**Product:** a battery-powered crop-spraying drone that hovers, folds for transport and is worked by a two-person crew.

**Who needs it and why**
- Growers and spraying contractors with wet, steep or tall crops that a tractor would damage.
- They drive between fields in a pickup and refill beside the crop.

**Goals and targets**
- Carries 20 kg of spray liquid.
- Flies 0.14 h on one pack, drawing 6.5 kW on average.
- Peak lift at least 1.6 times loaded weight, for gusts and rising ground.
- Sprays at least 6 L/min. Droplet size can be changed in flight.
- No seepage from a full tank while spraying is off.
- Unfolded, works from a 3 m wide farm track.
- Folded, fits a space 1.3 × 1.1 × 0.7 m high.
- At most 40 kg with battery and empty tank, for a two-person lift.
- Folding, refilling and changing the battery need no tools.

**Duty and environment**
- Many short flights a day in season.
- Dust, sun, farm chemicals and rinsing after work.
- An aborted flight ends in a landing with a full tank on rough ground.

**Must fit**
- Our existing pack: 51.8 V, 22 Ah, 330 A, 6.8 kg; 140 × 200 mm in plan, 209 mm high. Its contacts are in a shoulder on one short side. Two tapered locating holes underneath are 118 mm apart.

**Volume and cost**
- 4,000 a year.
- A mid-priced working machine: cost matters, but downtime in season matters more.

**Maker**
- A builder of farm equipment in metal and plastics.
- The plant does not process carbon fibre in any form.
- Final assembly is by hand, with ordinary hand tools.

---

**What has to be lifted**

I budget 29.7 kg ready to fill. A tally with aluminium tubes and all the wiring comes nearer 34 kg, so I size for 54 kg loaded: 54 × 9.81 = 530 N. The reserve of 1.6 then asks for 848 N, and I design for 1,000 N.

The first choice is the number of rotors. Six that can turn round within the 3 m track, with 120 mm between tips, have a radius of 0.46 m and 4.0 m² of disc. Four 1,092 mm propellers give 3.75 m² in a circle of 2.82 m. Six gain 7% in area and cost two more arms, hinges, motors and controllers. I take four, but a failed rotor then brings the machine down, which stays open until the buyer agrees to it. So that it falls on no one, the flight controller has to refuse to start or fly near the remote, or outside a boundary mapped clear of people (not in the model yet); before release, both distances have to be worked out from height and speed and tried with the tank empty, then full of water.

Each rotor carries 132 N in loaded hover and 250 N at peak. If the blades turn 73% of shaft power into ideal lift, hover takes about 1.38 kW, or 6.3 N·m at 2,100 rpm. Peak takes 3.6 kW, or 11.5 N·m at 3,000 rpm. The bought stator and magnet kit gives 7 N·m rated and 12 N·m peak without a gearbox. The peak margin is thin, so torque and heating have to be measured before release.

**Arms that fold past a tank**

Neighbouring motors stand up to 1.25 m apart, so rigid arms cannot enter a 1.3 m space once the 150 mm motors are added. Folding down fails too: hinge to motor is 373 mm and the motor's radius adds 75 mm, for which the arm's 477 mm above ground gives the height, but the atomisers under the rear motors would swing into the legs. The arms therefore fold sideways about vertical pins, the front pair inside and the rear pair outside.

Carbon tube is ruled out, so the arms are 6061-T6 tube, 45 × 1.2 mm. The worst section is the mouth of the root clamp, 617 mm from the rotor: 250 N × 0.617 m = 154 N·m, over a section modulus of 1,761 mm³, is 88 MPa.

One flat deck would need to be about 11 mm thick to hold that moment near 100 MPa over the clamp's 74 mm width. Two 2.5 mm 5052 decks with 66 mm between them take it as 2.3 kN of push and pull in their planes. They also make a closed bay for the power and spray boards.

At the hinge the moment is 250 × 0.373 = 93 N·m. If the 8 mm pin took it all, its two bushes, 39 mm apart, would see 2.4 kN each, or 43 MPa on 8 × 7 mm against a rating of 80 MPa. In fact the cast flanges butt, and a moulded lever wedges over them. A sprung catch hooks the lever shut. The lever's creep has yet to be worked out. Disc springs load the bush flanges so that friction holds a folded arm.

**Blades without carbon**

The blades are moulded in PA6-GF30. I keep them at least 5.4 mm thick out to 380 mm from the pivot, with nose-heavy sections, because glass-filled nylon is soft in twist. A blade of about 160 g centred at 240 mm radius pulls 0.16 × 0.24 × 314² = 3.8 kN at 3,000 rpm. The 181 mm² shank then carries 21 MPa on average. I estimate 73 MPa at the edge of the eye and flutter near 3,500 rpm. Both need a whirl test with warm, moist blades, after the eye's fatigue is worked out.

Each blade swings on an 8 mm shoulder bolt and folds along the arm. A teetering carrier, free over ±5°, keeps uneven lift from bending the motor shaft.

**Liquid and battery in the middle**

Liquid leaves during flight, so the tank hangs near the machine's centre. A battery behind it would put 67 N about 275 mm aft, an 18 N·m trim load on every flight. I sink the pack into a well in the tank's top instead. The well costs about 4.6 L, and two side wings more than win that back and bring the fillers out beyond the deck. The shape is hollow and deeply stepped, which suits rotational moulding in HDPE with generous radii. Injection-moulded necks, lugs and bosses are spin-welded on.

The tank hangs from the four legs on rubber bushes, about 50 N of liquid at each. It comes off without opening the frame.

The legs are 28 × 1.3 mm tube. If they only just stood the tank off flat ground, the drain plug would hang 28 mm up, and an aborted flight could land on it. I make them 80 mm taller, which lifts the plug to 108 mm. Two feet taking a full machine at 3 g carry 795 N each, 120 mm outside the socket and 140 mm fore or aft of it. That is 137 MPa of bending and 80 MPa of twist, or about 195 MPa together, against a yield of about 240 MPa. A cross tube joins each pair, so a landing does not bend the deck sideways. The twist, 795 × 0.140 = 111 N·m a leg, still goes through the sockets into the lower deck; its 2.5 mm sheet yields at about 56 N·m even over 280 mm, so stiffeners to the beams and clamps have to be added before the drop test.

**Droplets**

Pressure nozzles tie droplet size to flow. A spinning disc separates them: speed sets the droplet, and the pump sets the flow. Two 62 mm discs at 10,000 rpm have a rim speed of 32 m/s. They hang under the rear motors, behind the nose sensors. Each has its own bought impeller pump, rated 3.5 L/min at 1 bar, and its own flow meter. These pumps do not seal when stopped, so a valve at each atomiser opens only at 0.2 bar, about 2 m of water. The tank's head is under 0.3 m.

**Making 4,000 a year**

There are 16,000 of most arm pieces a year, which pays for dies.
- Hinges, motor housings, mounts and controller cases are die-cast A380, with draft everywhere and stock only where they are machined.
- Clamps, beams, leg sockets and controller saddles are 6063 extrusions, so each has one constant section and drilled holes.
- Decks and plates are laser-cut, and the battery tray is also bent.
- Covers and levers are injection-moulded; the covers' walls are near 2.5 mm.
- Flat gaskets are die-cut foam.

Bearings, sensors, pumps, atomiser motors, valves and fasteners are bought.

**Wires, hoses and assembly**

Hover at 6.5 kW is 125 A, so each arm gets a pair of AWG10 wires for about 30 A. They run inside the tube and through the hinge, with foam plugs against spray. The 10 × 7 mm delivery hoses run under the rear arms, with slack at the hinges.

The lower deck is built up first with tray, beams, clamps and boards; nose and upper deck close it. Wired arms slide into their clamps. Legs, tank, handles, canopy and propellers follow. For service, the tank needs four bolts, its plugs and its hoses undone.

**Check against the brief**

- Payload 20 kg: met for volume, as trunk and wings hold about 20 + 8 L, less 2 L of wall; lifting it is to be tested.
- 0.14 h at 6.5 kW: to be tested. Using 80% of 1,140 Wh gives 0.14 h, and hover needs about 85% drive efficiency.
- Lift reserve: 1,000/530 = 1.89 by estimate, and less once the pack's current is capped; to be tested.
- Flow 6 L/min: 7 L/min by pump rating; to be tested with hoses and valves.
- Droplet control: to be tested.
- Seepage: met for the tank and line; the short duct below each valve still drains when spraying stops, so the discs must run on.
- 3 m track: met, 2.35 m across the tips and 2.82 m when it turns round.
- Folded space: met, about 1.12 × 0.93 × 0.68 m.
- Mass: met at 29.7 kg, and still met at 34 kg.
- No tools: met; levers, hand-folded blades, screw caps and two turn latches.
- Full landing: not met. At 3 g the lower deck yields, so it has to be stiffened and then drop-tested; ridges or stubble can also reach the drain plug, 108 mm up. The tank has only 2 mm below the leg sockets, as much as its bushes give, so its top must come down.
- Many flights a day: not shown; arm and hinge fatigue has to be worked out.
- Dust, sun, chemicals and rinsing: to be tested. The bay is gasketed but I claim no sealing rating, and the motors are open to air.
- Pack: met for fit; it stands in the tray, where two cones locate it. Its 330 A falls short at the 1,000 N peak: 14.4 kW at 85% plus 7 A for spraying is 334 A, and sag adds more. The controllers have to cap it; 848 N needs about 260 A with spraying.
- Volume: the tooling suits it; assembly hours have to be worked out. Cost: not costed; a priced parts list and timed repairs are due before release.
- Hand assembly: met; screws, nuts and plugs join the finished sub-assemblies.

One more weakness: stubble taller than the drain plug's 108 mm calls for a landing mat, and an aborted flight finds no mat. Whether 108 mm is enough has to be worked out from measured ruts and stubble before release; the folded height leaves only 0.02 m for still longer legs.

design.py (build123d, millimetres) builds the pieces and their assembly, and ends with product, the parts list, where each made piece names the folder of its shop programs. Its other words: bodies: what moves as one, the first standing still; joins: how the copies of a body hold; joints: a tree, each at 0 in the pose drawn; stops: copies that meet at the end of a range; springs: their two ends; order: each copy with the way it comes from, and how far; show: about six seconds of the product at work; bends: pressed aside as the other moves; carries: the load of its use; yearly: how many are made in a year; spec: the ratings, loads, sizes and flows of such a product; drives: what moves each axis; tools: tool points with their payload; balances: it walks, flies, swims or balances; harnesses: wires and cables with their ends, holds and runs, cut to length. Part 1 of 5:

FILE: design.py
"""Crop-spraying quadcopter with folding arms and blades, an underslung tank and two rotary atomisers."""

from collections import namedtuple
from functools import cache
from math import cos, radians, sin, sqrt, tan

from build123d import *


X, Y, Z = Vector(1, 0, 0), Vector(0, 1, 0), Vector(0, 0, 1)
SIDES = (-1, 1)
PITCH = {3: 0.5, 4: 0.7, 5: 0.8, 6: 1, 8: 1.25, 10: 1.5, 16: 2}  # ISO 261 coarse
CLEAR = {3: 3.4, 4: 4.5, 5: 5.5, 6: 6.6}  # ISO 273 medium
SHOULDER_SCREWS = {6: (5, 9.5, 10, 4.5, 3), 8: (6, 11, 13, 5.5, 4)}  # ISO 7379: thread, its length, head, its height, key
PILOT = 2.4  # for 2.9 thread-forming screws
RIVET_HOLE, CLINCH_HOLE = 4.1, {4: 5.4, 5: 6.4}
WALL, DRAFT = 2.5, 1  # of mouldings
FOAM_T, FOAM_FITTED = 2, 1.4  # flat gaskets of closed-cell foam

Bore = namedtuple("Bore", "at along d depth thread reamed", defaults=(0, False))


def tapped(at, along, size, length):
    return Bore(at, along, size, length + 2 * PITCH[size], length)


def slope(degrees):
    return tan(radians(degrees))


def mirrored(half):
    """The whole of an outline whose right half is given."""
    return [*half, *[(-p[0], *p[1:]) for p in reversed(half)]]


# Arms, in the order M1 front left, M2 front right, M3 rear right, M4 rear left; x runs outward along the tube
ARM_Z, ROOT_X, ROOT_Y = 477, 108, 166
FRONT_SWEEP, REAR_SWEEP = 39.5, 42
ARMS = [Pos(-ROOT_X, -ROOT_Y, ARM_Z) * Rot(Z=180 + FRONT_SWEEP), Pos(ROOT_X, -ROOT_Y, ARM_Z) * Rot(Z=-FRONT_SWEEP),
        Pos(ROOT_X, ROOT_Y, ARM_Z) * Rot(Z=REAR_SWEEP), Pos(-ROOT_X, ROOT_Y, ARM_Z) * Rot(Z=180 - REAR_SWEEP)]
HANDS = (-1, 1, -1, 1)  # the side of the hinge pin, and the rotor's sense seen from above
TUBE_D, TUBE_WALL = 45, 1.2
TUBE_R = TUBE_D / 2
SOCKET_D = 45.1
STUB_FROM, HINGE_AT, COLLAR_AT, ESC_AT, MOTOR_AT = 3, 299, 433, 518, 672
HOLDER_AT = (383, 359)
TUBE_PLUG_D, TUBE_PLUG_BORE, TUBE_PLUG_T, TUBE_PLUG_AT = TUBE_D - 2 * TUBE_WALL + 2, 10, 10, (STUB_FROM + 5, 392)
TIP_PLUG_BORE, TIP_PLUG_T, TIP_PLUG_AT = 3, 6, 605

# Centre frame
DECK_T, DECK_GAP = 2.5, 66
FLOOR_Z, CEILING_Z = ARM_Z - DECK_GAP / 2, ARM_Z + DECK_GAP / 2
BELLY_Z, DECK_Z = FLOOR_Z - DECK_T, CEILING_Z + DECK_T
DECK_SIDE = [(127, -233, 6), (178, -171, 6), (140, -135, 20), (140, 135, 20), (178, 174, 6), (124, 234, 6)]
DECK_NOSE = [(92, -300, 8), (101, -233, 8)]
CLAMP_AT, CLAMP_L, CLAMP_W, CLAMP_SLIT, CLAMP_WALL = 31, 48, 74, 4, 2.2
CLAMP_HOLES = [Bore((x * 16, y * 30.5, DECK_GAP / 2), -Z, CLEAR[6], DECK_GAP + 3) for x in SIDES for y in SIDES]
CLAMP_KEYS = [tapped((0, 0, s * DECK_GAP / 2), -s * Z, 5, 13) for s in SIDES]  # the lower screw holds the clamp on the deck, the upper clocks the tube
KEY_SCREWS = [tuple((arm * Pos(CLAMP_AT)).position)[:2] for arm in ARMS]
CLAMP_BOLTS = [tuple((arm * Pos(CLAMP_AT) * Pos(h.at)).position)[:2] for arm in ARMS for h in CLAMP_HOLES]
BEAM_W, BEAM_LIP, BEAM_WEB, BEAM_FLANGE = 17, 5, 1.6, 6
BEAM_X, TAIL_Y, SIDE_BEAM_L, TAIL_BEAM_L = 128, 220, 250, 184
SIDE_BEAM_SCREWS, TAIL_BEAM_SCREWS = (-110, 0, 110), (-75, 75)
BEAM_SCREWS = [(s * BEAM_X, y) for s in SIDES for y in SIDE_BEAM_SCREWS] + [(x, TAIL_Y) for x in TAIL_BEAM_SCREWS]
BAY_SEAL_T, BAY_SEAL_SQUEEZE = 7, 1.8  # foam blocks close the four corners between the decks
BAY_SEAL_HOLE = Bore((CLAMP_AT - CLAMP_L / 2 + BAY_SEAL_SQUEEZE, 0, 0), -X, TUBE_D - 2, BAY_SEAL_T + 1)
HATCH, HATCH_Y, HATCH_LEAD_Y, HATCH_LEAD_D = (120, 88), -173, -196, 4  # over the power board's plugs and screws

# Handles beside the battery bay; each front post holds an RTK antenna, each rear post a radio aerial
POST_Y, POST_W, POST_STEP, POST_H = 169, 35, 72, 116
ARCH_W, HANDLE_DRAFT, HANDLE_WALL = 28, 0.6, 2
ARCH_OPENING = mirrored([(98, -1), (62, 88, 22)])
HANDLE_EARS = [(x * (BEAM_X - ROOT_X), y * SIDE_BEAM_SCREWS[-1]) for x in SIDES for y in SIDES]
HANDLE_SCREWS = [(s * ROOT_X + x, y) for s in SIDES for x, y in HANDLE_EARS]
EAR_T, ANTENNA_Z = 3, 53
POST_FACE = POST_W / 2 - ANTENNA_Z * slope(HANDLE_DRAFT)
HANDLE_HOLES = [Bore((0, s * (POST_Y + POST_FACE), ANTENNA_Z), -s * Y, CLEAR[4], 4) for s in SIDES]

# Legs
LEG_D, LEG_WALL, LEG_BEND_R, LEG_SPLAY, LEG_RAKE = 28, 1.3, 60, 9, 20
LEG_Z, LEG_FROM, LEG_KNEE_X, REAR_LEG_Y = 405, 74, 175, 129
CROSS_D, CROSS_WALL, CROSS_L = 25, 1.5, 236  # inside each pair of legs, so that a landing does not bend the deck sideways; the legs' twist still reaches it
SOCKET_L, SOCKET_W, SOCKET_FLANGE, SOCKET_PITCH, SOCKET_SLIT, LEG_BOLT_XS = 46, 36, 5, 72, 3, (86, 108)
CROSS_HOLES = [Bore((s * x, -CROSS_D / 2, 0), Y, CLEAR[6], CROSS_D + 3) for s in SIDES for x in LEG_BOLT_XS]
SOCKET_BOLT_X, SHARED_BOLT_Y = CLAMP_BOLTS[4]  # each front socket hangs on one bolt of the root clamp
FRONT_LEG_Y = SHARED_BOLT_Y + SOCKET_PITCH / 2
LEG_STATIONS = [(FRONT_LEG_Y, -LEG_RAKE, 180), (FRONT_LEG_Y, -LEG_RAKE, 0), (REAR_LEG_Y, LEG_RAKE, 0), (REAR_LEG_Y, LEG_RAKE, 180)]
SOCKETS = [Pos(0, y, LEG_Z) * Rot(Z=turn) for y, _, turn in LEG_STATIONS]
LEGS = [Pos(0, y, LEG_Z) * Rot(X=rake) * Rot(Z=turn) for y, rake, turn in LEG_STATIONS]
SHARED_BOLTS = [CLAMP_BOLTS[1], CLAMP_BOLTS[4]]
SOCKET_BOLTS = [(s * SOCKET_BOLT_X, y + k * SOCKET_PITCH / 2) for s in SIDES for y, k in ((FRONT_LEG_Y, 1), (REAR_LEG_Y, -1), (REAR_LEG_Y, 1))]
SOCKET_HOLES = [*[Bore((x, -SOCKET_W / 2, 0), Y, 6.2, SOCKET_W + 3) for x in LEG_BOLT_XS],
                *[Bore((SOCKET_BOLT_X, s * SOCKET_PITCH / 2, BELLY_Z - LEG_Z), -Z, CLEAR[6], 8) for s in SIDES]]
FOOT_R, FOOT_L, ANKLE_R = 20, 92, 16.5
FOOT_HOLES = [Bore((ANKLE_R, 0, 82), -X, RIVET_HOLE, 7)]
SHIN_L = (LEG_Z - FOOT_R) / cos(radians(LEG_RAKE)) / cos(radians(LEG_SPLAY))
SHIN = Pos(LEG_KNEE_X) * Rot(Y=-LEG_SPLAY)  # z runs up the straight part of the leg, to the knee
SLEEVE_DOWN, SLEEVE_L, SLEEVE_R, SLEEVE_BOLT_Z, SLEEVE_SEAT = 143, 92, 17, 8, 18.8
TANK_BOLT_D, TANK_BOLT_L = 8, 50  # its shoulder seats in the tank's rubber bush, and it lies in the leg as a pin
SLEEVE, FOOT = SHIN * Pos(Z=-SLEEVE_DOWN), SHIN * Pos(Z=-SHIN_L)
SLEEVE_BOLT = Pos(Z=SLEEVE_BOLT_Z) * Rot(Y=90 + LEG_SPLAY)  # z points outward, level
SLEEVE_HOLES = [Bore((SLEEVE_R + 1.5, 0, s * 38), -X, RIVET_HOLE, 8) for s in SIDES]

# Tank
TANK_WALL, TANK_HALF, TANK_TOP, TANK_BACK, KEEL_Z = 2.5, 149, 385, 205, 145
TANK_SIDE = [(TANK_BACK, 100), (TANK_BACK, TANK_TOP, 24), (-228, TANK_TOP, 24), (-262, 270, 50), (-192, 100)]
TANK_BOTTOM = mirrored([(30, KEEL_Z, 18), (49, 169, 14), (81, 177, 18), (96, 233, 20), (340, 325), (340, 480)])
WING_PLAN, WING_TOP = [(106, -96, 24), (308, -76, 24), (308, 76, 24), (106, 96, 24)], 424
TANK_EDGE_R, TANK_BLEND_R, TANK_CHINE_R = 18, 10, 12
TANK_PANEL, TANK_PANEL_DOWN, TANK_PANEL_DEPTH = (140, 44), 42, 2.5
WELL_HALF, WELL_FRONT, WELL_FLOOR = 82, -98, 293  # room for the battery
FILLER_X, FILLER_HOLE_D, NECK_D, NECK_PITCH, NECK_H, NECK_NOSE = 220, 74, 90, 3, 25, 4.5  # M90 x 3
FILLERS = [Pos(s * FILLER_X, 0, WING_TOP) for s in SIDES]
SEAL_D, SEAL_BORE, SEAL_T, SEAL_DROP, SEAL_GAP = 87.6, 78, 1.2, 2.4, 2.1  # a conical lip, which the neck bends back
CAP_DEPTH, CAP_RIBS = 16.5, 12
CAP_CORE_D, CAP_RUN_OUT = 86.8, 6  # both threads are cut after moulding
CAP_Z = NECK_H + SEAL_GAP
BOSS_H, INSERT_L, TANK_LUG_H, TANK_LUG_FLOOR = 14, 10, 22, 3  # bosses and lugs are spin-welded on in a jig
TANK_BUSH_D, TANK_BUSH_SEAT, TANK_BUSH_TOP = 18, 18.5, 27.8  # the rubber gives 2 mm each way
LEG_TO_TANK = (SLEEVE * SLEEVE_BOLT).position.X - TANK_HALF
OUTLET_Y, OUTLET_D, SUMP, SUMP_H = 30, 16, (42, 25), 22
OUTLET_PORTS, DRAIN_THREAD, DRAIN_Z = [(s * 10.5, 19, -12) for s in (1, -1)], 16, -28
HOSE_D, PORT_THREAD, PORT_L, PORT_BORE, FITTING_D, FITTING_L, VALVE_L = 10, 10, 9, 6, 17, 20, 34  # push-in fittings for hose 10 x 7
OUTLET_HOLES = [*[tapped(at, -Y, PORT_THREAD, PORT_L + 4) for at in OUTLET_PORTS], tapped((0, 0, DRAIN_Z), Z, DRAIN_THREAD, PORT_L + 5)]
LEVEL_SENSOR = Pos(-39.5, -120, 157) * Rot(Y=180 + 51.63)

# Pumps
PUMP_BOSSES = [(s * 45, z) for s in SIDES for z in (204, 266)]
PUMP_PLATE_Y = TANK_BACK + BOSS_H + DECK_T
PUMP_X, PUMP_Z, PUMP_OFF, PUMP_H, PUMP_FOOT_T = 40, 210, 29, 110, 4
PUMP_FEET = [(s * 30, 76) for s in SIDES]
PUMP_PORT, PUMP_INLET_Z, METER_H, METER_SOCKET = (0, 50, 26), -4, 48, (0, 19.5, 35)  # the meter turns clear of the motor
PUMPS = [Pos(s * PUMP_X, PUMP_PLATE_Y + PUMP_OFF, PUMP_Z) for s in (1, -1)]

# Battery, with its guide, tray and latches
BATTERY_W, BATTERY_L, BATTERY_Y, BATTERY_Z = 140, 200, 15, 307
PLUG_W, PLUG_L, PLUG_Y, PLUG_Z, POLE_PITCH, POLE_PIN_D = 60, 28, -103, 477, 30, 2
RECEPTACLE, RECEPTACLE_NOSE, RECEPTACLE_EAR_X = (48, 24, 3), (38, 16, 1), 29
GUIDE_WALL, GUIDE_TAPER, GUIDE_MOUTH, RECESS_MOUTH, RECESS_Z = 2, 1.5, 2.3, 1.6, PLUG_Z - 3  # the play closes from the mouth's to 0.3 at the throat
GUIDE_FOOT, GUIDE_TOP = BELLY_Z - 1, DECK_Z + FOAM_FITTED + WALL
GUIDE_FLANGE = mirrored([(80.5, -121.5, 6), (80.5, 135.5, 6)])
GUIDE_SCREWS, GUIDE_FOOT_D = [(s * x, y) for s in SIDES for x, y in ((50, -112), (36, 127.5))], 8
LOCATORS, LOCATOR_D, LOCATOR_H, LOCATOR_TAPER = [(0, s * 59) for s in SIDES], 20, 20, 20
TRAY_T, TRAY_R, TRAY_HALF, TRAY_L, TRAY_FLANGE = 2, 3, 71, 140, 100
TRAY_SCREWS = [(x * 91, y * 50) for x in SIDES for y in SIDES]
TRAY_WINDOW = (96, 84)
LATCHES = [Pos(s * 90, 5, DECK_Z) * Rot(Z=-90 * s) for s in SIDES]
LATCH_T, LATCH_POST_D, LATCH_POST_H, LATCH_SEAT, LATCH_TURN = 5, 8, 11, 5, 90
PEG_D, PEG_R, BUMPER_D, BUMPER_R, BUMPER_SUNK, BUMPER_PROUD = 4, 9, 8, 26, 3, 2.1

# Boards
PACK_VOLTS, HOVER_AMPS, PHASE_AMPS = 51.8, 30, 48  # an arm's supply in loaded hover, and a motor phase at rated torque
BOARD_T, POWER_BOARD_T, STANDOFF_L = 1.6, 2, 10
BOARD_Z = BELLY_Z + STANDOFF_L
POWER_BOARD, POWER_BOARD_SIZE = Pos(0, -154, BOARD_Z), (124, 130)
POWER_BOARD_HOLES = [(s * 55, y) for s in SIDES for y in (-58, -14, 56)]
POLE_PINS = [(s * POLE_PITCH / 2 + 2.4 * x, PLUG_Y - POWER_BOARD.position.Y + 2.4 * y) for s in SIDES for x in SIDES for y in (-3, -1, 1, 3)]
RECEPTACLE_SCREWS = [(s * RECEPTACLE_EAR_X, PLUG_Y - POWER_BOARD.position.Y) for s in SIDES]
ARM_SOCKETS = [(-1, 4), (1, 4), (1, 32), (-1, 32)]  # side and y on the power board
SPRAY_BOARD, SPRAY_BOARD_SIZE = Pos(0, 146, BOARD_Z), (116, 50)
SPRAY_BOARD_HOLES = [(x * 53, y * 19) for x in SIDES for y in SIDES]
ACCESS_D = 8  # over the board screws: the power board slides out at the nose and the spray board at the tail
ACCESS_HOLES = [tuple((at * Pos(hole)).position)[:2] for at, holes in ((POWER_BOARD, POWER_BOARD_HOLES[2::3]), (SPRAY_BOARD, SPRAY_BOARD_HOLES)) for hole in holes]
FLIGHT_BOARD_SIZE, FLIGHT_BOARD_Y, FLIGHT_BOSS_H = (76, 70), -166, 1
DAMPER_D, DAMPER_HOLE, DAMPER_H = 7.4, 4.5, 3
FLIGHT_BOARD_HOLES = [(x * 32.5, y * 29.5) for x in SIDES for y in SIDES]
VIDEO_SOCKET = (6, 28, BOARD_T + 3.4)  # U.FL, on the video radio module
ESC_BOARD_SIZE, ESC_BOARD_X, ESC_BOARD_TOP = (108, 37), 8, 20
ESC_BOARD_HOLES = [(x * 49.5, y * 14) for x in SIDES for y in SIDES]
LAMP_BOARD_SIZE, LAMP_BOARD_HOLES = (30, 60), [(0, s * 25) for s in SIDES]
GROMMETS, RADAR_GROMMET, GROMMET_D = [(x, 192) for x in (40, -40, 20, -20, 0)], (-58, -258), 14  # pumps, flow meters, level sensor
TANK_CABLE_D, DATA_CABLE_D = 4, 3.4
CLIP_XS, CLIP_YS, CLIP_H = (110, -110, 89), (-68, 68), 5

# Nose
NOSE_Y, NOSE_TOP, NOSE_STEP_Y, NOSE_DRAFT = -300, 504, -232, 0.6
NOSE_PLAN = mirrored([(75, NOSE_Y, 8), (88, -190)])
NOSE_BACK, NOSE_EARS = -206, [(s * x, y) for s in SIDES for x, y in ((85, -280), (89.5, -244))]
NOSE_ROOF_Z, NOSE_GASKET_END, NOSE_GASKET_W = CEILING_Z - FOAM_FITTED, -220, 6
PLINTH_TOP, PLINTH_BACK, RAMP_Y = 539, -122, -215
PLINTH_PLAN = mirrored([(46, -292, 6), (65, RAMP_Y, 20), (65, PLINTH_BACK, 6)])
PLINTH_EARS = [(s * 71, y) for s in SIDES for y in (-136, -204)]
DECK_NUTS = PLINTH_EARS + GUIDE_SCREWS + [at for at in HANDLE_SCREWS if at not in BEAM_SCREWS]
RIM_LINE = [(-298, NOSE_TOP + 0.5), (RAMP_Y, PLINTH_TOP), (-100, PLINTH_TOP)]  # where canopy and plinth meet
CANOPY_ROWS = [(-326, 41, 531, 32, 540), (-290, 43, 540, 31, 554), (-245, 47, 548, 30, 568),
               (-200, 52, 552, 30, 574), (-160, 53, 552, 30, 574), (-118, 52, 550, 29, 568)]  # y, half width, shoulder, half crown, top
CANOPY_FRONT, CANOPY_BACK, CANOPY_WALL = -322, -124, 2.2
CANOPY_GASKET, CANOPY_GASKET_T, CANOPY_GROOVE = mirrored([(45.5, -128.5), (45.5, -213), (52, -213), (52, -123.8)]), 1, 0.7
CANOPY_SCREWS = [(s * 57, y) for s in SIDES for y in (-136, -200)]
WINDOW_W, WINDOW_H, WINDOW_Z, BEZEL_W = 62, 24, 522, 2
FACE_DRAFT = 1.5
CANOPY_FACE = Pos(0, CANOPY_FRONT, WINDOW_Z) * Rot(X=90 - FACE_DRAFT)
CABLE_SLOT_Y = -208
SENSORS = Pos(0, NOSE_Y - DECK_T, 460) * Rot(X=90)  # front of the sensor plate: y up, z forward
SENSOR_H, RADOME_X, RADOME_W, RADOME_DEPTH = 88, 43, 160, 100
CAMERA_X, CAMERA_W, CAMERA_DEPTH, CAMERA_EYES, EYE_D = -70, 65, 112, (14, -22), 24
CAMERA_FINS, CAMERA_FIN_PITCH, CAMERA_PANEL, CAMERA_PANEL_DEPTH = 7, 10, (50, 75, 5), 0.8
SKIRT_SCREW_Z = 9
SKIRT = SENSOR_H / 2 - SKIRT_SCREW_Z * slope(DRAFT)
RADOME_HOLES = [Bore((x, s * SKIRT, SKIRT_SCREW_Z), -s * Y, CLEAR[3], 4) for x, s in ((-55, -1), (55, -1), (-25, 1))]
CAMERA_HOLES = [Bore((x, s * SKIRT, SKIRT_SCREW_Z), -s * Y, CLEAR[3], 4) for x, s in ((-14, -1), (14, -1), (14, 1))]
TERRAIN = Pos(CAMERA_X - 3, -55)
NOSE_SCREWS = [(x, y) for x in (-52, -20, 55) for y in (-4, 28)]  # through nose and plate into the sensors
PLATE_SCREWS = [(-88, 0), (105, 0), *[(TERRAIN.position.X + s * 18, TERRAIN.position.Y) for s in SIDES]]
SENSOR_LEADS, LEAD_HOLE_D = [(-52, 12), (18, 12)], 12
PLATE_WINDOWS = [((34, 68), (80, 0)), ((84, 20), (12, -24))]  # behind the radar

# Arm hinge; x = 0 is the face on which its halves butt
PIVOT_Y, PIVOT_D, KNUCKLE_R, KNUCKLE_HALF = 47, 8, 9.5, 23
FORK_R, FORK_HALF, FORK_GAP, FORK_DEPTH, FORK_BORE = 11.5, 30.5, 49, 10.5, 12
FRONT_FOLD, REAR_FOLD, REAR_STOWED = 145, 130, 120  # for transport each rear arm lies outside the front one
BUSH_D, BUSH_L = 10, 8
SLEEVE_END, SOCKET_END, COLLAR_END, SPIGOT_END, SPIGOT_D = -144, -84, 22, 82, 42.4
STOCK = 0.5  # left on castings where they are machined
INNER_BELL = [(SLEEVE_END, 24.9), (-98, 25.5), (-66, 31), (-12.15, 32), (-11.35, 36.5), (0, 36.7),
              (0, 32.6), (-6.5, 32.2), (-9, 29.8), (-65, 28.5), (-80.5, 25.4), (-81.5, 20.4), (SOCKET_END, 20.2)]
OUTER_BELL = [(COLLAR_END, 25), (17, 25.2), (12, 31.8), (6.15, 32), (5.35, 36.5), (0, 36.7), (0, 26.8), (8, 26.4), (17, 19.6), (22, 17.6), (30, 17.4), (SPIGOT_END, 19.6)]
FORK_WEB = [(0, 9), (0, PIVOT_Y + FORK_R), (-16, PIVOT_Y + FORK_R - 0.2, 6), (-56, 9)]
PIN_D, PIN_HEAD_D, PIN_HEAD_H, PIN_SHOULDER_L, PIN_SHANK_L, PIN_L = 7.97, 16, 2.5, 5.5, 65, 79
THRUST_SLEEVE_L, DISC_STACK_H = 7, 5.7  # 2,450 N on both bush flanges gives 7 N m of friction, which keeps an arm folded
LATCH_X, LATCH_TILT, LEVER_OPEN, CATCH_OPEN = -3, 45, 130, 15  # the open lever leans past centre
LEVER_PIVOT, CATCH_PIVOT, LUG_R = (38, 21), (-20, 41), 5.5
LUG = (Rot(X=LATCH_TILT) * Pos(0, *LEVER_PIVOT)).position
TOOTH_TIP, TOOTH_HALF = 47, 3
LEVER_SIDE = [(47.7, 28), (47.5, 29.5, 3), (35, 41, 30), (18, 50, 40), (-2, 52.5, 40), (-30, 52.5, 20), (-42, 55, 1.5), (-42.5, 50, 1.5),
              (-29.5, 44, 8), (-28, 22, 2), (-20, 21), (20, 15.5), (41.6, 15.5, 5)]
LEVER_HEEL, LEVER_HEEL_W = [(45, 25.2), (47.7, 25.2), LEVER_SIDE[0], (45, 28)], 5  # the open lever's stop, on the inner flange
LEVER_ROOM = [(60, 0), (60, 25.2), (44.3, 25.2), (44.2, 27.5, 4), (33, 37.8, 26), (17, 46.2, 36), (-2, 48.5, 36), (-50, 48.5), (-50, 0)]
LEVER_W, LEVER_GAP, LEVER_SLOT = 25.8, 16.9, (6, 14)
LEVER_WEDGE = mirrored([(15, 0), (15, 32.6), (9, 32.6), (7.68, 40)])  # 0.1 narrower than the bare flanges: the cheeks spring apart and keep the faces butted
CATCH_SIDE = [(-33, 28.5), (-33.7, 27.8), (-42.4, 26.9, 1.5), (-44, 33, 3), (-39, 43.8, 1), (-25.5, 43.8, 2), (-21, 46, 3), (-15, 46, 1), (-13.5, 48.45, 0.5),
              (-11, 48.45, 0.5), (-11, 44, 2), (-17.5, 36.3, 3), (-24, 34.2, 2), (-30.2, 36.5, 0.5), (-35.6, 31.1)]
CATCH_W, SPRING_Y, SPRING_SEAT, SPRING_L, SPRING_D, SPRING_WIRE = 15.4, -32.5, 39.8, 8.7, 5.5, 0.65
LEVER_HOLES = [Bore((s * LEVER_W / 2, *at), -s * X, d, 6) for s in SIDES for at, d in ((LEVER_PIVOT, 4.2), (CATCH_PIVOT, 2.92))]
CATCH_POCKET = [(-38.2, 29.4, 0.6), (-38.2, 31.4), (-30.8, 38.8), (-23.4, 36.3, 0.6), (-23.4, 41.8, 0.6), (-37.6, 41.8, 0.6), (-41.9, 33), (-41.3, 29.4, 0.6)]
CATCH_HOLLOW = [(-38.8, 30.2), (-38.8, 31.7), (-36.2, 34.4), (-36.2, 40.6), (-37.4, 40.6), (-41.2, 33), (-40.6, 30.2)]
INNER_RIVET_X, OUTER_RIVET_X = -131, 34
INNER_HOLES = [*[Bore((INNER_RIVET_X, s * 25.05, 0), -s * Y, RIVET_HOLE, 7) for s in SIDES],
               Bore((0, PIVOT_Y, FORK_HALF), -Z, FORK_BORE, 2 * FORK_HALF + 4, reamed=True),
               *[Bore((4.6, LUG.Y, s * LUG.Z), -X, 3.98, 19, reamed=True) for s in SIDES]]
OUTER_HOLES = [*[Bore((OUTER_RIVET_X, 0, s * SPIGOT_D / 2), -s * Z, RIVET_HOLE, 7) for s in SIDES],
               Bore((0, PIVOT_Y, KNUCKLE_HALF), -Z, BUSH_D, 2 * KNUCKLE_HALF + 4, reamed=True)]
COLLAR_W, COLLAR_R, CRADLE_Y = 18, 26.5, -53
COLLAR_HOLES = [Bore((0, s * 5, -31.5), -s * Y, CLEAR[4], 4.9) for s in SIDES]

# Motor controller; z = 0 is the rim of its case
ESC_L, ESC_W, ESC_H, ESC_FIN_H, ESC_FINS, ESC_FIN_PITCH = 136, 50.6, 29, 10, 15, 7
CASE_WALL, CASE_PLAY = 2, 0.3
ARM_LIGHT_X, ARM_LIGHT_SIZE, LIGHT_PIPE_X, LIGHT_PIPE = -47, (8, 26, 8), -45.5, (3, 12)
SADDLE_L, SADDLE_R, SADDLE_FLOOR, SADDLE_TOP, SADDLE_HALF = 140, 24.3, 26.5, 43, 27.4
SADDLE_BEAD_D, SADDLE_BEAD_RISE = 3, 22
GASKET_T, GASKET_SQUEEZE = 4, 1.3  # closed-cell foam
RECEPTACLE_SHOULDER_Z = RECESS_Z - GUIDE_WALL - GASKET_T + GASKET_SQUEEZE
GASKET_OUTSIDE, GASKET_INSIDE = (ESC_L, ESC_W - 0.6, 6), (ESC_L - 10, ESC_W - 10, 3)
ESC_Z = SADDLE_FLOOR + GASKET_T - GASKET_SQUEEZE
ESC_SCREW_XS, ESC_SCREW_Z, SADDLE_RIVET_XS, SADDLE_RIVET_DROP = (-21, 40), 7.5, (-50, 56), 15
WIRE_HOLE_XS, WIRE_HOLE_D, WIRE_HOLE_WALL = (-34, -6), 22, 9
FET_X, FET_H, PAD_SIZE, PAD_FITTED = 30, 2.3, (38, 34, 2.5), 2  # the case squeezes the gap pad onto the transistors
LEAD_Z, LEAD_NOTCH, LEAD_BORE = 7, 14, 12
ESC_SUPPLY = [(WIRE_HOLE_XS[0] - ESC_BOARD_X - 2.5, s * 7) for s in SIDES]  # plated holes for the heavy wires
ESC_PHASES = [(FET_X - ESC_BOARD_X, k * 12) for k in (-1, 0, 1)]  # M4 screw terminals
TERMINAL_H = 6
ESC_HOLES = [*[tapped((x, s * ESC_W / 2, ESC_SCREW_Z), -s * Y, 4, 8) for s in SIDES for x in ESC_SCREW_XS],
             *[tapped((ESC_BOARD_X + x, y, ESC_BOARD_TOP), Z, 3, 5.5) for x, y in ESC_BOARD_HOLES]]
SADDLE_SCREWS = [Bore((x, s * SADDLE_HALF, ESC_Z + ESC_SCREW_Z), -s * Y, CLEAR[4], 5) for s in SIDES for x in ESC_SCREW_XS]
SADDLE_RIVETS = [Bore(x * X + SADDLE_R * way, -way, RIVET_HOLE, 7) for way in (s * Y.rotate(Axis.X, -s * SADDLE_RIVET_DROP) for s in SIDES) for x in SADDLE_RIVET_XS]
WIRE_HOLES = [Bore((x, 0, SADDLE_FLOOR), -Z, WIRE_HOLE_D, 13) for x in WIRE_HOLE_XS]
BREATHER_HOLE = Bore((-14, 0, -SADDLE_R), Z, 6, 6)

# Motor mount, tip guard and lamp; the origin is on the tube's axis, under the motor
MOUNT_FROM, MOUNT_TO, MOUNT_HALF, MOUNT_BOTTOM, MOUNT_WALL, COLUMN_R = -42, 36, 28, -36, 6, 31.5
SEAT_Z, MOTOR_TILT, SEAT_D, SEAT_DEPTH = 71, 2, 55, 17
SEAT = Pos(Z=SEAT_Z) * Rot(Y=MOTOR_TILT)
RADIAL_WAYS, RADIAL_Z = [X.rotate(Axis.Z, 45 + 90 * k) for k in range(4)], -8
WAIST_R, WAIST_TOP, COLUMN_RIB_T, COLUMN_RIB_X = 29.3, 51, 3, 15
FLANK_PANEL, FLANK_PANEL_Z, FLANK_PANEL_DEPTH = (60, 16), -15, 2
MOUNT_BOLT_XS, LOW_BOLT_Z, TONGUE_T = (-11.5, 11.5), -30, 4
GUARD_Z, GUARD_H, GUARD_W, GUARD_L, GUARD_LUG, GUARD_SCREW_X = 5, 82, 50, 52, 16, 9
GUARD_RIBS = (-26, 9, 27)
GUARD_SEAT = GUARD_H / 2 - GUARD_SCREW_X * slope(DRAFT)
GUARD_HOLES = [Bore((GUARD_SCREW_X, 0, s * GUARD_SEAT), -s * Z, CLEAR[3], 4) for s in SIDES]
MOUNT_BOLTS = [Bore((x, -MOUNT_HALF, 0), Y, 5.2, 2 * MOUNT_HALF + 3) for x in MOUNT_BOLT_XS]
RADIAL_SCREWS = [Bore((SEAT * Pos((COLUMN_R - way.X * RADIAL_Z * slope(MOTOR_TILT)) * way + RADIAL_Z * Z)).position, -way.rotate(Axis.Y, MOTOR_TILT), CLEAR[5], 7) for way in RADIAL_WAYS]
LOW_BOLT_HOLES = [Bore((0, s * MOUNT_HALF, LOW_BOLT_Z), -s * Y, 5.2, 7) for s in SIDES]  # for the stalk or the lamp
MOUNT_HOLES = [*MOUNT_BOLTS, *RADIAL_SCREWS, *LOW_BOLT_HOLES,
               *[tapped((MOUNT_TO + GUARD_SCREW_X, 0, GUARD_Z + s * (GUARD_SEAT - WALL)), -s * Z, 3, 8) for s in SIDES]]
POD_TONGUE = mirrored([(22, -45), (20, 15, 6)])
POD_FACE = mirrored([(17, -116, 12), (29, -90, 30), (27.5, -37, 4)])
POD_BACK, POD_FRONT, LAMP_Y, LENS_D, LAMP_BOARD_Z, POD_NOTCH = -17, 6, -75, 17, -9, (9, -38)
POD_PANEL, POD_PANEL_Y = (30, 12, 2), -16
LAMP_PAD_D, LAMP_PAD_T, LAMP_PAD_FITTED, LAMP_FINS, LAMP_FIN_PITCH = 12, 1.25, 1, 4, 10

# Motor; z = 0 is the mount's seat
BEARING_BORE, BEARING_D, BEARING_W, BEARING_ZS = 15, 32, 9, (4, 27)  # 6002 with C3 clearance
BEARING_SEAT_D = BEARING_D - 0.02  # N7
STATOR_BORE, STATOR_D, STATOR_Z, STATOR_H, STATOR_SLOTS, AIR_GAP = 40, 130, 20, 16, 24, 0.5
STATOR_SEAT_D = STATOR_BORE - 0.03  # a sliding fit, which leaves the upper bearing's seat as bored; three screws take the torque
STATOR_SCREW_R, STATOR_FOOT_H, STATOR_SCREW_ANGLES = 28.5, 10, (30, 150, 270)
STATOR_SCREWS = [tuple(STATOR_SCREW_R * X.rotate(Axis.Z, angle))[:2] for angle in STATOR_SCREW_ANGLES]
RING_D, MAGNETS, SPACER_BORE, SPIGOT_H = 143, 28, 15.4, 15
BELL_R, BELL_RIM, BELL_TOP, BELL_HUB_T, BELL_RIBS = 75, 13, 47, 7, 6
SKIRT_R, BELL_LIP_Z = 73.7, 40.5
BELL_VENT_R, BELL_VENT_D = 50, 28
BELL_FOOT = BEARING_ZS[1] + BEARING_W
BASE_VENTS, VENT_R, VENT_D = 8, 57, 18
LEAD_VENT = Pos(-VENT_R, 0, 5.7) * Rot(Y=3.7)
BASE_DISH = [(35, 0.3), (45, 5), (69, 6.5), (73.5, 9.5), (73.4, 12), (70.5, 12), (67, 9.3), (44.3, 7.8), (35, 4.5), (25, 5.5), (22.3, 9)]
SHAFT_HEAD_D, SHAFT_HEAD_H, SHAFT_END, SHAFT_THREAD = 20, 4, -12, 10
SHAFT_HOLE = Bore((0, 0, BELL_TOP + SHAFT_HEAD_H), -Z, 10, 37)
HUB_SCREWS = [(x * 10.5, y * 12) for x in SIDES for y in SIDES]
BASE_HOLES = [*[tapped(SEAT_D / 2 * way + RADIAL_Z * Z, -way, 5, 9) for way in RADIAL_WAYS], *[tapped((*at, STATOR_Z), -Z, 4, 11) for at in STATOR_SCREWS]]
BELL_HOLES = [tapped((x, y, BELL_TOP), -Z, 5, BELL_HUB_T + 2) for x, y in HUB_SCREWS]

# Propeller; z = 0 is the plane of the blade roots
BLADE_Z, BLADE_PIVOT, ROOT_R, ROOT_T, WASHER_T, CONING = 74, 40, 17, 12, 1, 1
CARRIER_W, CARRIER_HALF, CARRIER_TOP, CARRIER_WEB, CARRIER_CORNER = 36, 12.5, 22, 21, 4
BLADE_SPRING_H, JAW_LEAD_IN = 0.8, 1  # a wave washer under each blade sets its friction
CARRIER_GAP, CLEVIS_Z = ROOT_T + 2 * WASHER_T + BLADE_SPRING_H, -BLADE_SPRING_H / 2
CARRIER_GROOVES, CARRIER_GROOVE_PITCH = 4, 8
PIVOT_SLEEVE_D, PIVOT_SLEEVE_L = 10, CARRIER_GAP - 0.1
BLADE_BOLT_D, BLADE_BOLT_L = 8, 2 * CARRIER_HALF  # its plain shoulder lies in both jaws, and the nut seats on it
YOKE_L, YOKE_T, YOKE_TOP, YOKE_R, YOKE_HALF, YOKE_GAP = 32, 5, 24, 12, 24.8, CARRIER_W + 2.4
YOKE_FOOT = BELL_TOP - BLADE_Z
TEETER, TEETER_Z, TEETER_D, TEETER_BUSH_D, TEETER_BOLT_L = 5, 13, 6, 8, 50
TEETER_STOP_Z = TEETER_Z - (TEETER_Z + CARRIER_HALF + YOKE_L / 2 * sin(radians(TEETER))) / cos(radians(TEETER))
YOKE_HOLES = [Bore((0, -YOKE_HALF, TEETER_Z), Y, TEETER_D, 2 * YOKE_HALF + 4, reamed=True),
              *[Bore((x, y, YOKE_FOOT), Z, CLEAR[5], 8) for x, y in HUB_SCREWS], Bore((0, 0, YOKE_FOOT), Z, SHAFT_HEAD_D, 17, reamed=True)]
CARRIER_HOLES = [Bore((0, -CARRIER_W / 2, TEETER_Z), Y, TEETER_BUSH_D, CARRIER_W + 4, reamed=True), Bore((0, -CARRIER_W / 2, -1.5), Y, 16, CARRIER_W + 3),
                 *[Bore((s * 14.5, -CARRIER_W / 2, -1.5), Y, 8, CARRIER_W + 3) for s in SIDES],
                 *[Bore((s * BLADE_PIVOT, 0, CARRIER_HALF), -Z, BLADE_BOLT_D, 2 * CARRIER_HALF + 4, reamed=True) for s in SIDES]]
# Span, leading and trailing edge, thickness, pitch; nose-heavy sections, thick far out and swept forward, keep flutter above the top speed
# The pitch is as moulded: it includes what the blade untwists at top speed
BLADE_ROWS = [(16, 16, -16, 5.8, 0), (38, 17, -19, 6, 4), (72, 24, -35, 5.8, 15), (115, 29, -47, 5.7, 20), (180, 28, -47, 5.6, 16.5), (280, 25, -38, 5.5, 12.5),
              (380, 21, -28, 5.4, 10), (455, 18, -19, 4.6, 8.5), (490, 14, -13, 3, 8), (506, 9, -8, 2, 7.5)]
# Share of the thickness along the chord, in the aerofoil and in the oval shank that joins it to the root
BLADE_SECTION = {0: (0, 0), 0.04: (0.7, 0.4), 0.12: (0.95, 0.7), 0.3: (1, 1), 0.5: (0.9, 1), 0.75: (0.3, 0.95), 0.88: (0.1, 0.7), 0.96: (0.02, 0.4), 1: (0, 0)}
SHANK_BLEND = {16: 1, 38: 1, 72: 0.25}  # the shank's part in the section at these spans
BLADE_LAND, BLADE_CAMBER = 0.9, 0.035
ROTOR_ANGLES, TEETERS, BLADE_FOLDS = (90, 90, -15, 72), (0, 0, -2.5, -3.5), ((90, -90), (90, -90), (0, 0), (0, 0))
HOLDER_T, HOLDER_BORE, HOLDER_MOUTH = 26, TUBE_D - 2.4, TUBE_D - 13
HOLDER_SIDE = [(-86, 142, 12), (-86, 195, 20), (94, 202, 22), (94, 144, 8), (81, 138, 6), (54, 50, 60), (44, -28, 24), (16, -48, 18),
               (-22, -45, 12), (-24, -22), (-14, -10), (-14, 10), (-33, 24, 6), (-33, 70, 30), (-53, 139, 5)]
HOLDER_SLOT = [(-90, 162), (-68, 162), (-60, 157), (-4, 152, 2), (82, 152, 3), (82, 160, 3), (24, 169, 3), (-68, 169), (-90, 166.5)]
HOLDER_FACETS = ([(-40, 134, 4), (-24, 76, 3), (-6, 134, 4)], [(36, 134, 4), (48, 80, 3), (68, 134, 4)])

# Atomiser; z = 0 is the underside of the mount, and the hose is on the -x side
ATOMISER_LEAN, ATOMISER_TURN = 12, 45
PLUG_R, PLUG_H, STALK_R, SHELL_R = 22.9, 12, 17, 24
SHELL_TOP, SHELL_BOTTOM, SHELL_FLOOR, DUCT_X = -148, -246, 3, -33
SHELL_PORT = tapped((DUCT_X, 0, SHELL_TOP), -Z, PORT_THREAD, PORT_L)
FEED_H, DISC_R, DISC_Z, DISC_RIBS = 10, 31, -272, 24
SPINDLE_D, SPINDLE_FLAT, SPINDLE_MOTOR_H, SPINDLE_SCREWS = 5, 2, 52, [(0, s * 12.5) for s in SIDES]
DISC_T = 2.2
SPINDLE_END = DISC_Z + DISC_T - SHELL_BOTTOM - SHELL_FLOOR
UPRIGHT = Rot(Y=ATOMISER_LEAN)
PLUG_HOLES = [Bore((UPRIGHT * Pos(PLUG_R * way + (LOW_BOLT_Z - MOUNT_BOTTOM) * Z)).position, -way.rotate(Axis.Y, ATOMISER_LEAN), 5.2, 7)
              for way in (X.rotate(Axis.Z, ATOMISER_TURN + 90 * k) for k in range(4))]
SHELL_HOLES = [Bore((0, s * SHELL_R, SHELL_TOP - 6), -s * Y, 3.2, 4) for s in SIDES]
STALK_HOLES = [*PLUG_HOLES, *[h._replace(d=3.8, depth=9) for h in SHELL_HOLES]]


# Features that the pieces share

def outline(points, inset=0):
    """A closed outline; a third number rounds that corner."""
    with BuildSketch() as sketch:
        Polygon(*[p[:2] for p in points], align=None)
        for x, y, radius in (p for p in points if len(p) == 3):
            fillet(sketch.vertices().sort_by_distance((x, y, 0))[0], radius)
        if inset:
            offset(amount=-inset, kind=Kind.INTERSECTION)
    return sketch.sketch


def oblong(width, height, radius=0, at=(0, 0)):
    with BuildSketch() as sketch:
        with Locations(at):
            RectangleRounded(width, height, radius) if radius else Rectangle(width, height)
    return sketch.sketch


def discs(diameter, *centres):
    with BuildSketch() as sketch:
        with Locations(*centres or [(0, 0)]):
            Circle(diameter / 2)
    return sketch.sketch


def level(z):
    return Plane.XY.offset(z)


def station(x):
    return Plane.YZ.offset(x)


def pad(profile, depth, draft=0, on=Plane.XY, both=False, mode=Mode.ADD):
    """Extrudes a profile from a plane, narrowing by the draft."""
    with BuildPart() as feature:
        extrude(profile, abs(depth), taper=draft)
        if both or depth < 0:
            mirror(about=Plane.XY, mode=Mode.ADD if both else Mode.REPLACE)
    add(on.location * feature.part, mode=mode)


def pocket(profile, depth, draft=0, on=Plane.XY, both=False):
    pad(profile, depth, draft, on, both, Mode.SUBTRACT)


def trim(profile, depth, draft=0, on=Plane.XY, both=False):
    pad(profile, depth, draft, on, both, Mode.INTERSECT)


def turned(points, axis=Axis.Z, at=Location(), mode=Mode.ADD):
    """Revolves (radius, z) points about z, or (x, radius) points about x."""
    with BuildPart() as feature:
        revolve(Plane.XZ * outline(points), axis)
    add(at * feature.part, mode=mode)


def drill(bores):
    """Drilled, reamed and tapped holes, each ending in the drill's point."""
    for bore in bores:
        core = (bore.d - PITCH[bore.d] if bore.thread else bore.d) / 2
        thread = [(bore.d / 2, bore.thread), (core, bore.thread)] if bore.thread else []
        turned([(0, -1), (bore.d / 2, -1), *thread, (core, bore.depth), (0, bore.depth + 0.6 * core)],
               at=Plane(bore.at, z_dir=bore.along).location, mode=Mode.SUBTRACT)


def toward(frame, way):
    """A direction of that frame, in the frame above it."""
    return (frame * Pos(way)).position - frame.position


def plan_of(frame, x=0, y=0):
    """A place of that frame, seen from above."""
    return tuple((frame * Pos(x, y)).position)[:2]


def carried(bores, frame):
    return [b._replace(at=(frame * Pos(b.at)).position, along=toward(frame, b.along)) for b in bores]


def seat(bore, lift=0):
    """Where the head of that hole's screw bears."""
    return Plane(Vector(bore.at) - bore.along * lift, z_dir=-bore.along).location


# Centre frame

def pack_plan(grow=0):
    return oblong(BATTERY_W + 2 * grow, BATTERY_L + 2 * grow, 9 + grow, (0, BATTERY_Y))


def plug_plan(grow=0):
    return oblong(PLUG_W + 2 * grow, 2 * PLUG_L + 2 * grow, 5 + grow, (0, BATTERY_Y - BATTERY_L / 2))


def guide_opening():
    with BuildSketch() as opening:
        add([pack_plan(GUIDE_MOUTH + GUIDE_WALL + 0.1), plug_plan(RECESS_MOUTH + GUIDE_WALL + 0.1)])
    return opening.sketch


def hatch_plan(grow=0):
    return oblong(HATCH[0] + 2 * grow, HATCH[1] + 2 * grow, 6 + grow, (0, HATCH_Y))


def deck_blank(half, opening):
    with BuildSketch() as blank:
        add(outline(mirrored(half)))
        add(opening, mode=Mode.SUBTRACT)
        add(discs(CLEAR[6], *CLAMP_BOLTS), mode=Mode.SUBTRACT)
        add(discs(CLEAR[5], *KEY_SCREWS), mode=Mode.SUBTRACT)
        add(discs(CLEAR[4], *BEAM_SCREWS), mode=Mode.SUBTRACT)
    return blank.sketch


def lower_deck_blank():
    with BuildSketch() as blank:
        add(deck_blank(DECK_NOSE + DECK_SIDE, pack_plan(GUIDE_WALL + 0.5)))
        add(discs(CLEAR[6], *SOCKET_BOLTS), mode=Mode.SUBTRACT)
        add(discs(GROMMET_D, *GROMMETS, RADAR_GROMMET), mode=Mode.SUBTRACT)
        add(discs(CLINCH_HOLE[4], *TRAY_SCREWS, *NOSE_EARS), mode=Mode.SUBTRACT)
    return blank.sketch


def lower_deck_holes():
    posts = [(board * Pos(at)).position for board, holes in ((POWER_BOARD, POWER_BOARD_HOLES + RECEPTACLE_SCREWS), (SPRAY_BOARD, SPRAY_BOARD_HOLES)) for at in holes]
    return [Bore((p.X, p.Y, DECK_T), -Z, 4.2, DECK_T + 2) for p in posts]


def make_lower_deck():
    with BuildPart() as deck:
        extrude(lower_deck_blank(), DECK_T)
        drill(lower_deck_holes())
    return deck.part


def upper_deck_blank():
    with BuildSketch() as blank:
        add(deck_blank(DECK_SIDE, guide_opening()))
        add(hatch_plan(), mode=Mode.SUBTRACT)
        add(discs(ACCESS_D, *ACCESS_HOLES), mode=Mode.SUBTRACT)
        add(discs(CLINCH_HOLE[5], *map(plan_of, LATCHES)), mode=Mode.SUBTRACT)
        add(discs(CLINCH_HOLE[4], *DECK_NUTS), mode=Mode.SUBTRACT)
    return blank.sketch


def make_upper_deck():
    with BuildPart() as deck:
        extrude(upper_deck_blank(), DECK_T)
    return deck.part


def clamp_section():
    top, side, floor = DECK_GAP / 2 - CLAMP_WALL, CLAMP_W / 2 - CLAMP_WALL, CLAMP_SLIT / 2 + CLAMP_WALL
    web = 2 * CLAMP_HOLES[1].at[1] - CLAMP_W / 2  # each bolt stands between two walls
    with BuildSketch() as voids:
        for y, z in [(y, z) for y in SIDES for z in SIDES]:
            for near, far in ((4.5, web), (web + CLAMP_WALL, side)):
                add(outline([(y * near, z * floor), (y * far, z * floor), (y * far, z * top), (y * near, z * top)]))
        Circle(TUBE_R + CLAMP_WALL, mode=Mode.SUBTRACT)
        fillet(voids.vertices(), 1.5)
    with BuildSketch() as section:
        RectangleRounded(CLAMP_W, DECK_GAP, 1)
        Circle(SOCKET_D / 2, mode=Mode.SUBTRACT)
        add(voids.sketch, mode=Mode.SUBTRACT)
    return section.sketch


def make_root_clamp():
    """A hollow block round the tube, slit on one side, where two of its bolts draw it shut."""
    with BuildPart() as clamp:
        extrude(Plane.YZ * clamp_section(), CLAMP_L / 2, both=True)
        pocket(oblong(CLAMP_L, CLAMP_SLIT), -CLAMP_W, on=Plane.XZ)
        pocket(discs(SOCKET_D + 1.6), -0.8, 45, station(CLAMP_L / 2))
        drill(CLAMP_HOLES + CLAMP_KEYS)
    return clamp.part


def beam_section():
    w, h = BEAM_W - BEAM_LIP, DECK_GAP / 2
    upper = [(w, h, 2), (-BEAM_LIP, h, 0.5), (-BEAM_LIP, h - BEAM_FLANGE, 1), (BEAM_LIP, h - BEAM_FLANGE, 1), (BEAM_LIP, h - 2.2, 1.5), (w - BEAM_WEB, h - 2.2, 1.5)]
    return outline(upper + [(y, -z, r) for y, z, r in reversed(upper)])


def beam_holes(stations):
    return [tapped((x, 0, s * DECK_GAP / 2), -s * Z, 4, BEAM_FLANGE + 2) for s in SIDES for x in stations]


def make_side_beam():
    with BuildPart() as beam:
        extrude(Plane.YZ * beam_section(), SIDE_BEAM_L / 2, both=True)
        drill(beam_holes(SIDE_BEAM_SCREWS))
    return beam.part


def make_tail_beam():
    with BuildPart() as beam:
        extrude(Plane.YZ * beam_section(), TAIL_BEAM_L / 2, both=True)
        drill(beam_holes(TAIL_BEAM_SCREWS))
    return beam.part


def bay_seal(arm, end, reach, far_side):
    """Covers a right-hand root clamp's inner face, from the side beam's end to the nose (end -1) or the tail beam (1); in the arm's frame."""
    face, half, beam_end = BAY_SEAL_HOLE.at[0], CLAMP_W / 2 - BAY_SEAL_SQUEEZE, end * (SIDE_BEAM_L / 2 - BAY_SEAL_SQUEEZE)
    on_clamp = [(x, end * y) for x, y in ((reach, half), (face, half), (face, -half - 3))]
    inside = [(face - BAY_SEAL_T, end * y) for y in (2 - half, half + 5)]
    on_beam, far_side = ([plan_of(arm.inverse(), *at) for at in points] for points in ([(BEAM_X - BEAM_LIP + x, beam_end) for x in (BEAM_W, 0)], far_side))
    with BuildPart() as seal:
        pad(outline([*on_clamp, *on_beam, *inside, *far_side][::-end]), DECK_GAP / 2 + BAY_SEAL_SQUEEZE, both=True)
        drill([BAY_SEAL_HOLE])
    return seal.part


def make_front_bay_seal():
    return bay_seal(ARMS[1], -1, 22, [(nose_half(y) - BAY_SEAL_SQUEEZE, y) for y in (NOSE_BACK + 0.2, NOSE_GASKET_END)])


def make_rear_bay_seal():
    x, near, far = TAIL_BEAM_L / 2 - BAY_SEAL_SQUEEZE, TAIL_Y - BEAM_LIP, TAIL_Y + BEAM_W - BEAM_LIP
    return bay_seal(ARMS[2], 1, 26, [(x, near), (x, far), (x + 10, far)])


def make_hatch_lid():
    """Buttons into the upper deck, and has a hole for the flight link; z = 0 lies on the deck."""
    with BuildPart() as lid:
        pad(hatch_plan(1.3), 1.5)
        pad(hatch_plan(0.2), -DECK_T)
        pad(hatch_plan(0.7), -1.2, 30, level(-DECK_T))
        pocket(hatch_plan(-2), -DECK_T - 1.2)
        pad(discs(HATCH_LEAD_D + 5, (0, HATCH_LEAD_Y)), -DECK_T, 5)
        pocket(discs(HATCH_LEAD_D, (0, HATCH_LEAD_Y)), DECK_T, both=True)
    return lid.part


@cache
def guide_form(wall):
    """The room for the battery and its plug, or with the wall the guide's outside."""
    with BuildPart() as form:
        pad(pack_plan(GUIDE_MOUTH + wall), GUIDE_FOOT - GUIDE_TOP, GUIDE_TAPER, level(GUIDE_TOP))
        pad(plug_plan(RECESS_MOUTH + wall), RECESS_Z - wall - GUIDE_TOP, GUIDE_TAPER, level(GUIDE_TOP))
    return form.part

def peg_slot():
    with BuildSketch() as slot:
        with BuildLine():
            track = CenterArc((0, 0), PEG_R, 90, LATCH_TURN)
        SlotArc(track, PEG_D + 0.06)
    return slot.sketch


def make_battery_guide():
    """A funnel through both decks: it leads the battery in, and walls it off from the boards."""
    with BuildPart() as guide:
        add(guide_form(GUIDE_WALL))
        pad(outline(GUIDE_FLANGE), -WALL, DRAFT, level(GUIDE_TOP))
        pad(discs(GUIDE_FOOT_D, *GUIDE_SCREWS), DECK_Z - GUIDE_TOP, DRAFT, level(GUIDE_TOP))
        for latch in LATCHES:
            pad(oblong(32, 24, 3, (0, 2.5)), DECK_Z - GUIDE_TOP, DRAFT, Plane(latch).offset(GUIDE_TOP - DECK_Z))
            pad(oblong(32, 12, at=(0, -8)), -WALL, DRAFT, Plane(latch).offset(GUIDE_TOP - DECK_Z))
            pad(discs(27), DECK_Z + LATCH_SEAT - GUIDE_TOP, 5, Plane(latch).offset(GUIDE_TOP - DECK_Z))
            pocket(discs(LATCH_POST_D + 0.3), -LATCH_SEAT, DRAFT, Plane(latch).offset(LATCH_SEAT))
            pocket(peg_slot(), -3, DRAFT, Plane(latch).offset(LATCH_SEAT))
        add(guide_form(0), mode=Mode.SUBTRACT)
        pocket(pack_plan(GUIDE_MOUTH + 1.5), -4, 25, level(GUIDE_TOP))
        pocket(oblong(RECEPTACLE_NOSE[0] + 1.5, RECEPTACLE_NOSE[1] + 1.5, 1.5, (0, PLUG_Y)), -GUIDE_WALL, DRAFT, level(RECESS_Z))
        pocket(discs(CLEAR[4], *GUIDE_SCREWS), DECK_Z - GUIDE_TOP, on=level(GUIDE_TOP))
    return guide.part


def make_guide_gasket():
    with BuildPart() as gasket:
        pad(outline(GUIDE_FLANGE), FOAM_T)
        pocket(guide_opening(), FOAM_T)
        pocket(discs(GUIDE_FOOT_D + 0.4, *GUIDE_SCREWS), FOAM_T)
    return gasket.part


def make_guide_collar():
    """Lies on the lower deck and hugs the guide's throat."""
    with BuildPart() as collar:
        pad(pack_plan(GUIDE_WALL + 5.5), GASKET_T)
        pocket(pack_plan(GUIDE_WALL - 0.5), GASKET_T)
    return collar.part


def make_socket_gasket():
    with BuildPart() as gasket:
        pad(oblong(*RECEPTACLE), GASKET_T)
        pocket(oblong(*RECEPTACLE_NOSE), GASKET_T)
    return gasket.part


def make_battery_locator():
    """A finned cone on the tray, which finds its hole in the battery before the contacts meet."""
    with BuildPart() as locator:
        with PolarLocations(0, 2, angular_range=180):
            pad(oblong(LOCATOR_D + 2, 3.4), LOCATOR_H, DRAFT)
        pad(discs(7), LOCATOR_H, 3)
        trim(discs(LOCATOR_D), LOCATOR_H, LOCATOR_TAPER)
        pocket(discs(PILOT), 9, 0.55)
    return locator.part


def make_battery_tray():
    """z = 0 is the underside of its floor."""
    top, out, big = BELLY_Z - BATTERY_Z + TRAY_T, TRAY_HALF + TRAY_T, TRAY_R + TRAY_T
    under = [(out, 0, big), (out, top - TRAY_T, TRAY_R), (TRAY_FLANGE, top - TRAY_T)]
    over = [(TRAY_FLANGE, top), (TRAY_HALF, top, big), (TRAY_HALF, TRAY_T, TRAY_R)]
    with BuildPart() as tray:
        extrude(Plane.XZ * outline(mirrored(under + over)), TRAY_L / 2, both=True)
        pocket(oblong(*TRAY_WINDOW, 12, (0, top / 2)), TRAY_FLANGE, on=Plane.YZ, both=True)
        pocket(oblong(*reversed(TRAY_WINDOW), 12), TRAY_T)
        pocket(discs(CLEAR[4], *TRAY_SCREWS), top)
        pocket(discs(CLEAR[3], *LOCATORS), TRAY_T)
    return tray.part


def make_battery_latch():
    """A turn button: its peg stops it open and shut, and its bumper drops into a dimple of the battery."""
    with BuildPart() as latch:
        pad(oblong(24, 46, 9, (0, -10)), LATCH_T, DRAFT)
        pad(oblong(2.6, 20, 1, (0, -20)), 9, DRAFT, level(LATCH_T))
        pad(discs(PEG_D, (0, PEG_R)), -2.5, DRAFT)
        pocket(discs(LATCH_POST_D + 0.3), LATCH_T)
        pocket(discs(BUMPER_D - 0.3, (0, -BUMPER_R)), BUMPER_SUNK, DRAFT)
    return latch.part


@cache
def handle_form(inset):
    with BuildPart() as form:
        pad(oblong(ARCH_W - 2 * inset, 2 * POST_Y), POST_H - inset, HANDLE_DRAFT)
        fillet(form.edges().filter_by(Axis.Y).group_by(Axis.Z)[-1], 9 - inset)
        for s in SIDES:
            pad(oblong(POST_W - 2 * inset, POST_W - 2 * inset, 8 - inset, (0, s * POST_Y)), POST_STEP - inset, HANDLE_DRAFT)
            pad(oblong(POST_W - 1.5 - 2 * inset, POST_W - 1.5 - 2 * inset, 8 - inset, (0, s * POST_Y)), POST_H - inset, HANDLE_DRAFT)
    return form.part


def lead_way():
    """Where the antenna leads cross the deck, from the posts into the plinth."""
    return oblong(300, 7, at=(0, -POST_Y))


def make_handle():
    with BuildPart() as handle:
        add(handle_form(0))
        for s in SIDES:
            pad(oblong(54, 14, 5, (0, s * SIDE_BEAM_SCREWS[-1])), EAR_T, DRAFT)
        add(handle_form(HANDLE_WALL), mode=Mode.SUBTRACT)
        pocket(outline(ARCH_OPENING), POST_W, on=Plane.YZ, both=True)
        pocket(lead_way(), 6, 5)
        pocket(discs(CLEAR[4], *HANDLE_EARS), EAR_T)
        drill(HANDLE_HOLES)
    return handle.part


# Legs

def socket_section():
    top, half, flange = BELLY_Z - LEG_Z, SOCKET_W / 2, SOCKET_PITCH / 2 + 8
    with BuildSketch() as section:
        add(outline(mirrored([(half, -half, 12), (half, top - SOCKET_FLANGE, 5), (flange, top - SOCKET_FLANGE, 1), (flange, top, 1)])))
        Circle(LEG_D / 2 + 0.05, mode=Mode.SUBTRACT)
        add(oblong(SOCKET_W - 5, 16, 3, (0, top - 11)), mode=Mode.SUBTRACT)
    return section.sketch


def make_leg_socket():
    """Slit below, so that its two bolts clamp the leg as well as pin it."""
    with BuildPart() as socket:
        extrude(station(LEG_FROM) * socket_section(), SOCKET_L)
        pocket(oblong(SOCKET_L, SOCKET_SLIT, at=(LEG_FROM + SOCKET_L / 2, 0)), -SOCKET_W)
        drill(SOCKET_HOLES)
    return socket.part


def leg_holes(hand):
    """The holes in the root set the rake, so that each hand of leg serves two opposite corners."""
    root = carried([Bore((x, -LEG_D / 2, 0), Y, 6.2, LEG_D + 3) for x in LEG_BOLT_XS], Rot(X=hand * LEG_RAKE))
    tank = carried([Bore((0, 0, LEG_D / 2 + 0.5), -Z, TANK_BOLT_D + 0.2, LEG_D + 4)], SLEEVE * SLEEVE_BOLT)
    return root + tank + carried(SLEEVE_HOLES, SLEEVE) + carried(FOOT_HOLES, FOOT)


def bent_leg(hand):
    with BuildPart() as leg:
        with BuildLine() as path:
            FilletPolyline((LEG_FROM, 0, 0), SHIN.position, FOOT.position, radius=LEG_BEND_R)
        with BuildSketch(station(LEG_FROM)):
            Circle(LEG_D / 2)
            Circle(LEG_D / 2 - LEG_WALL, mode=Mode.SUBTRACT)
        sweep(path=path.line)
        drill(leg_holes(hand))
    return leg.part


def make_leg():
    return bent_leg(-1)


def make_mirrored_leg():
    return bent_leg(1)


def make_cross_tube():
    with BuildPart() as brace:
        pad(discs(CROSS_D), CROSS_L, on=station(-CROSS_L / 2))
        pocket(discs(CROSS_D - 2 * CROSS_WALL), CROSS_L, on=station(-CROSS_L / 2))
        drill(CROSS_HOLES)
    return brace.part


def sleeve_bore():
    end, waist = SLEEVE_L / 2, LEG_D / 2 + 0.05
    return [(waist + end * slope(0.55), end), (waist, 0), (waist + end * slope(0.55), -end)]


def sleeve_eye(diameter, side):
    """The tank bolt lies level, so it crosses the two walls of the leaning sleeve at different heights."""
    return discs(diameter, (0, SLEEVE_BOLT_Z - side * SLEEVE_R * slope(LEG_SPLAY)))
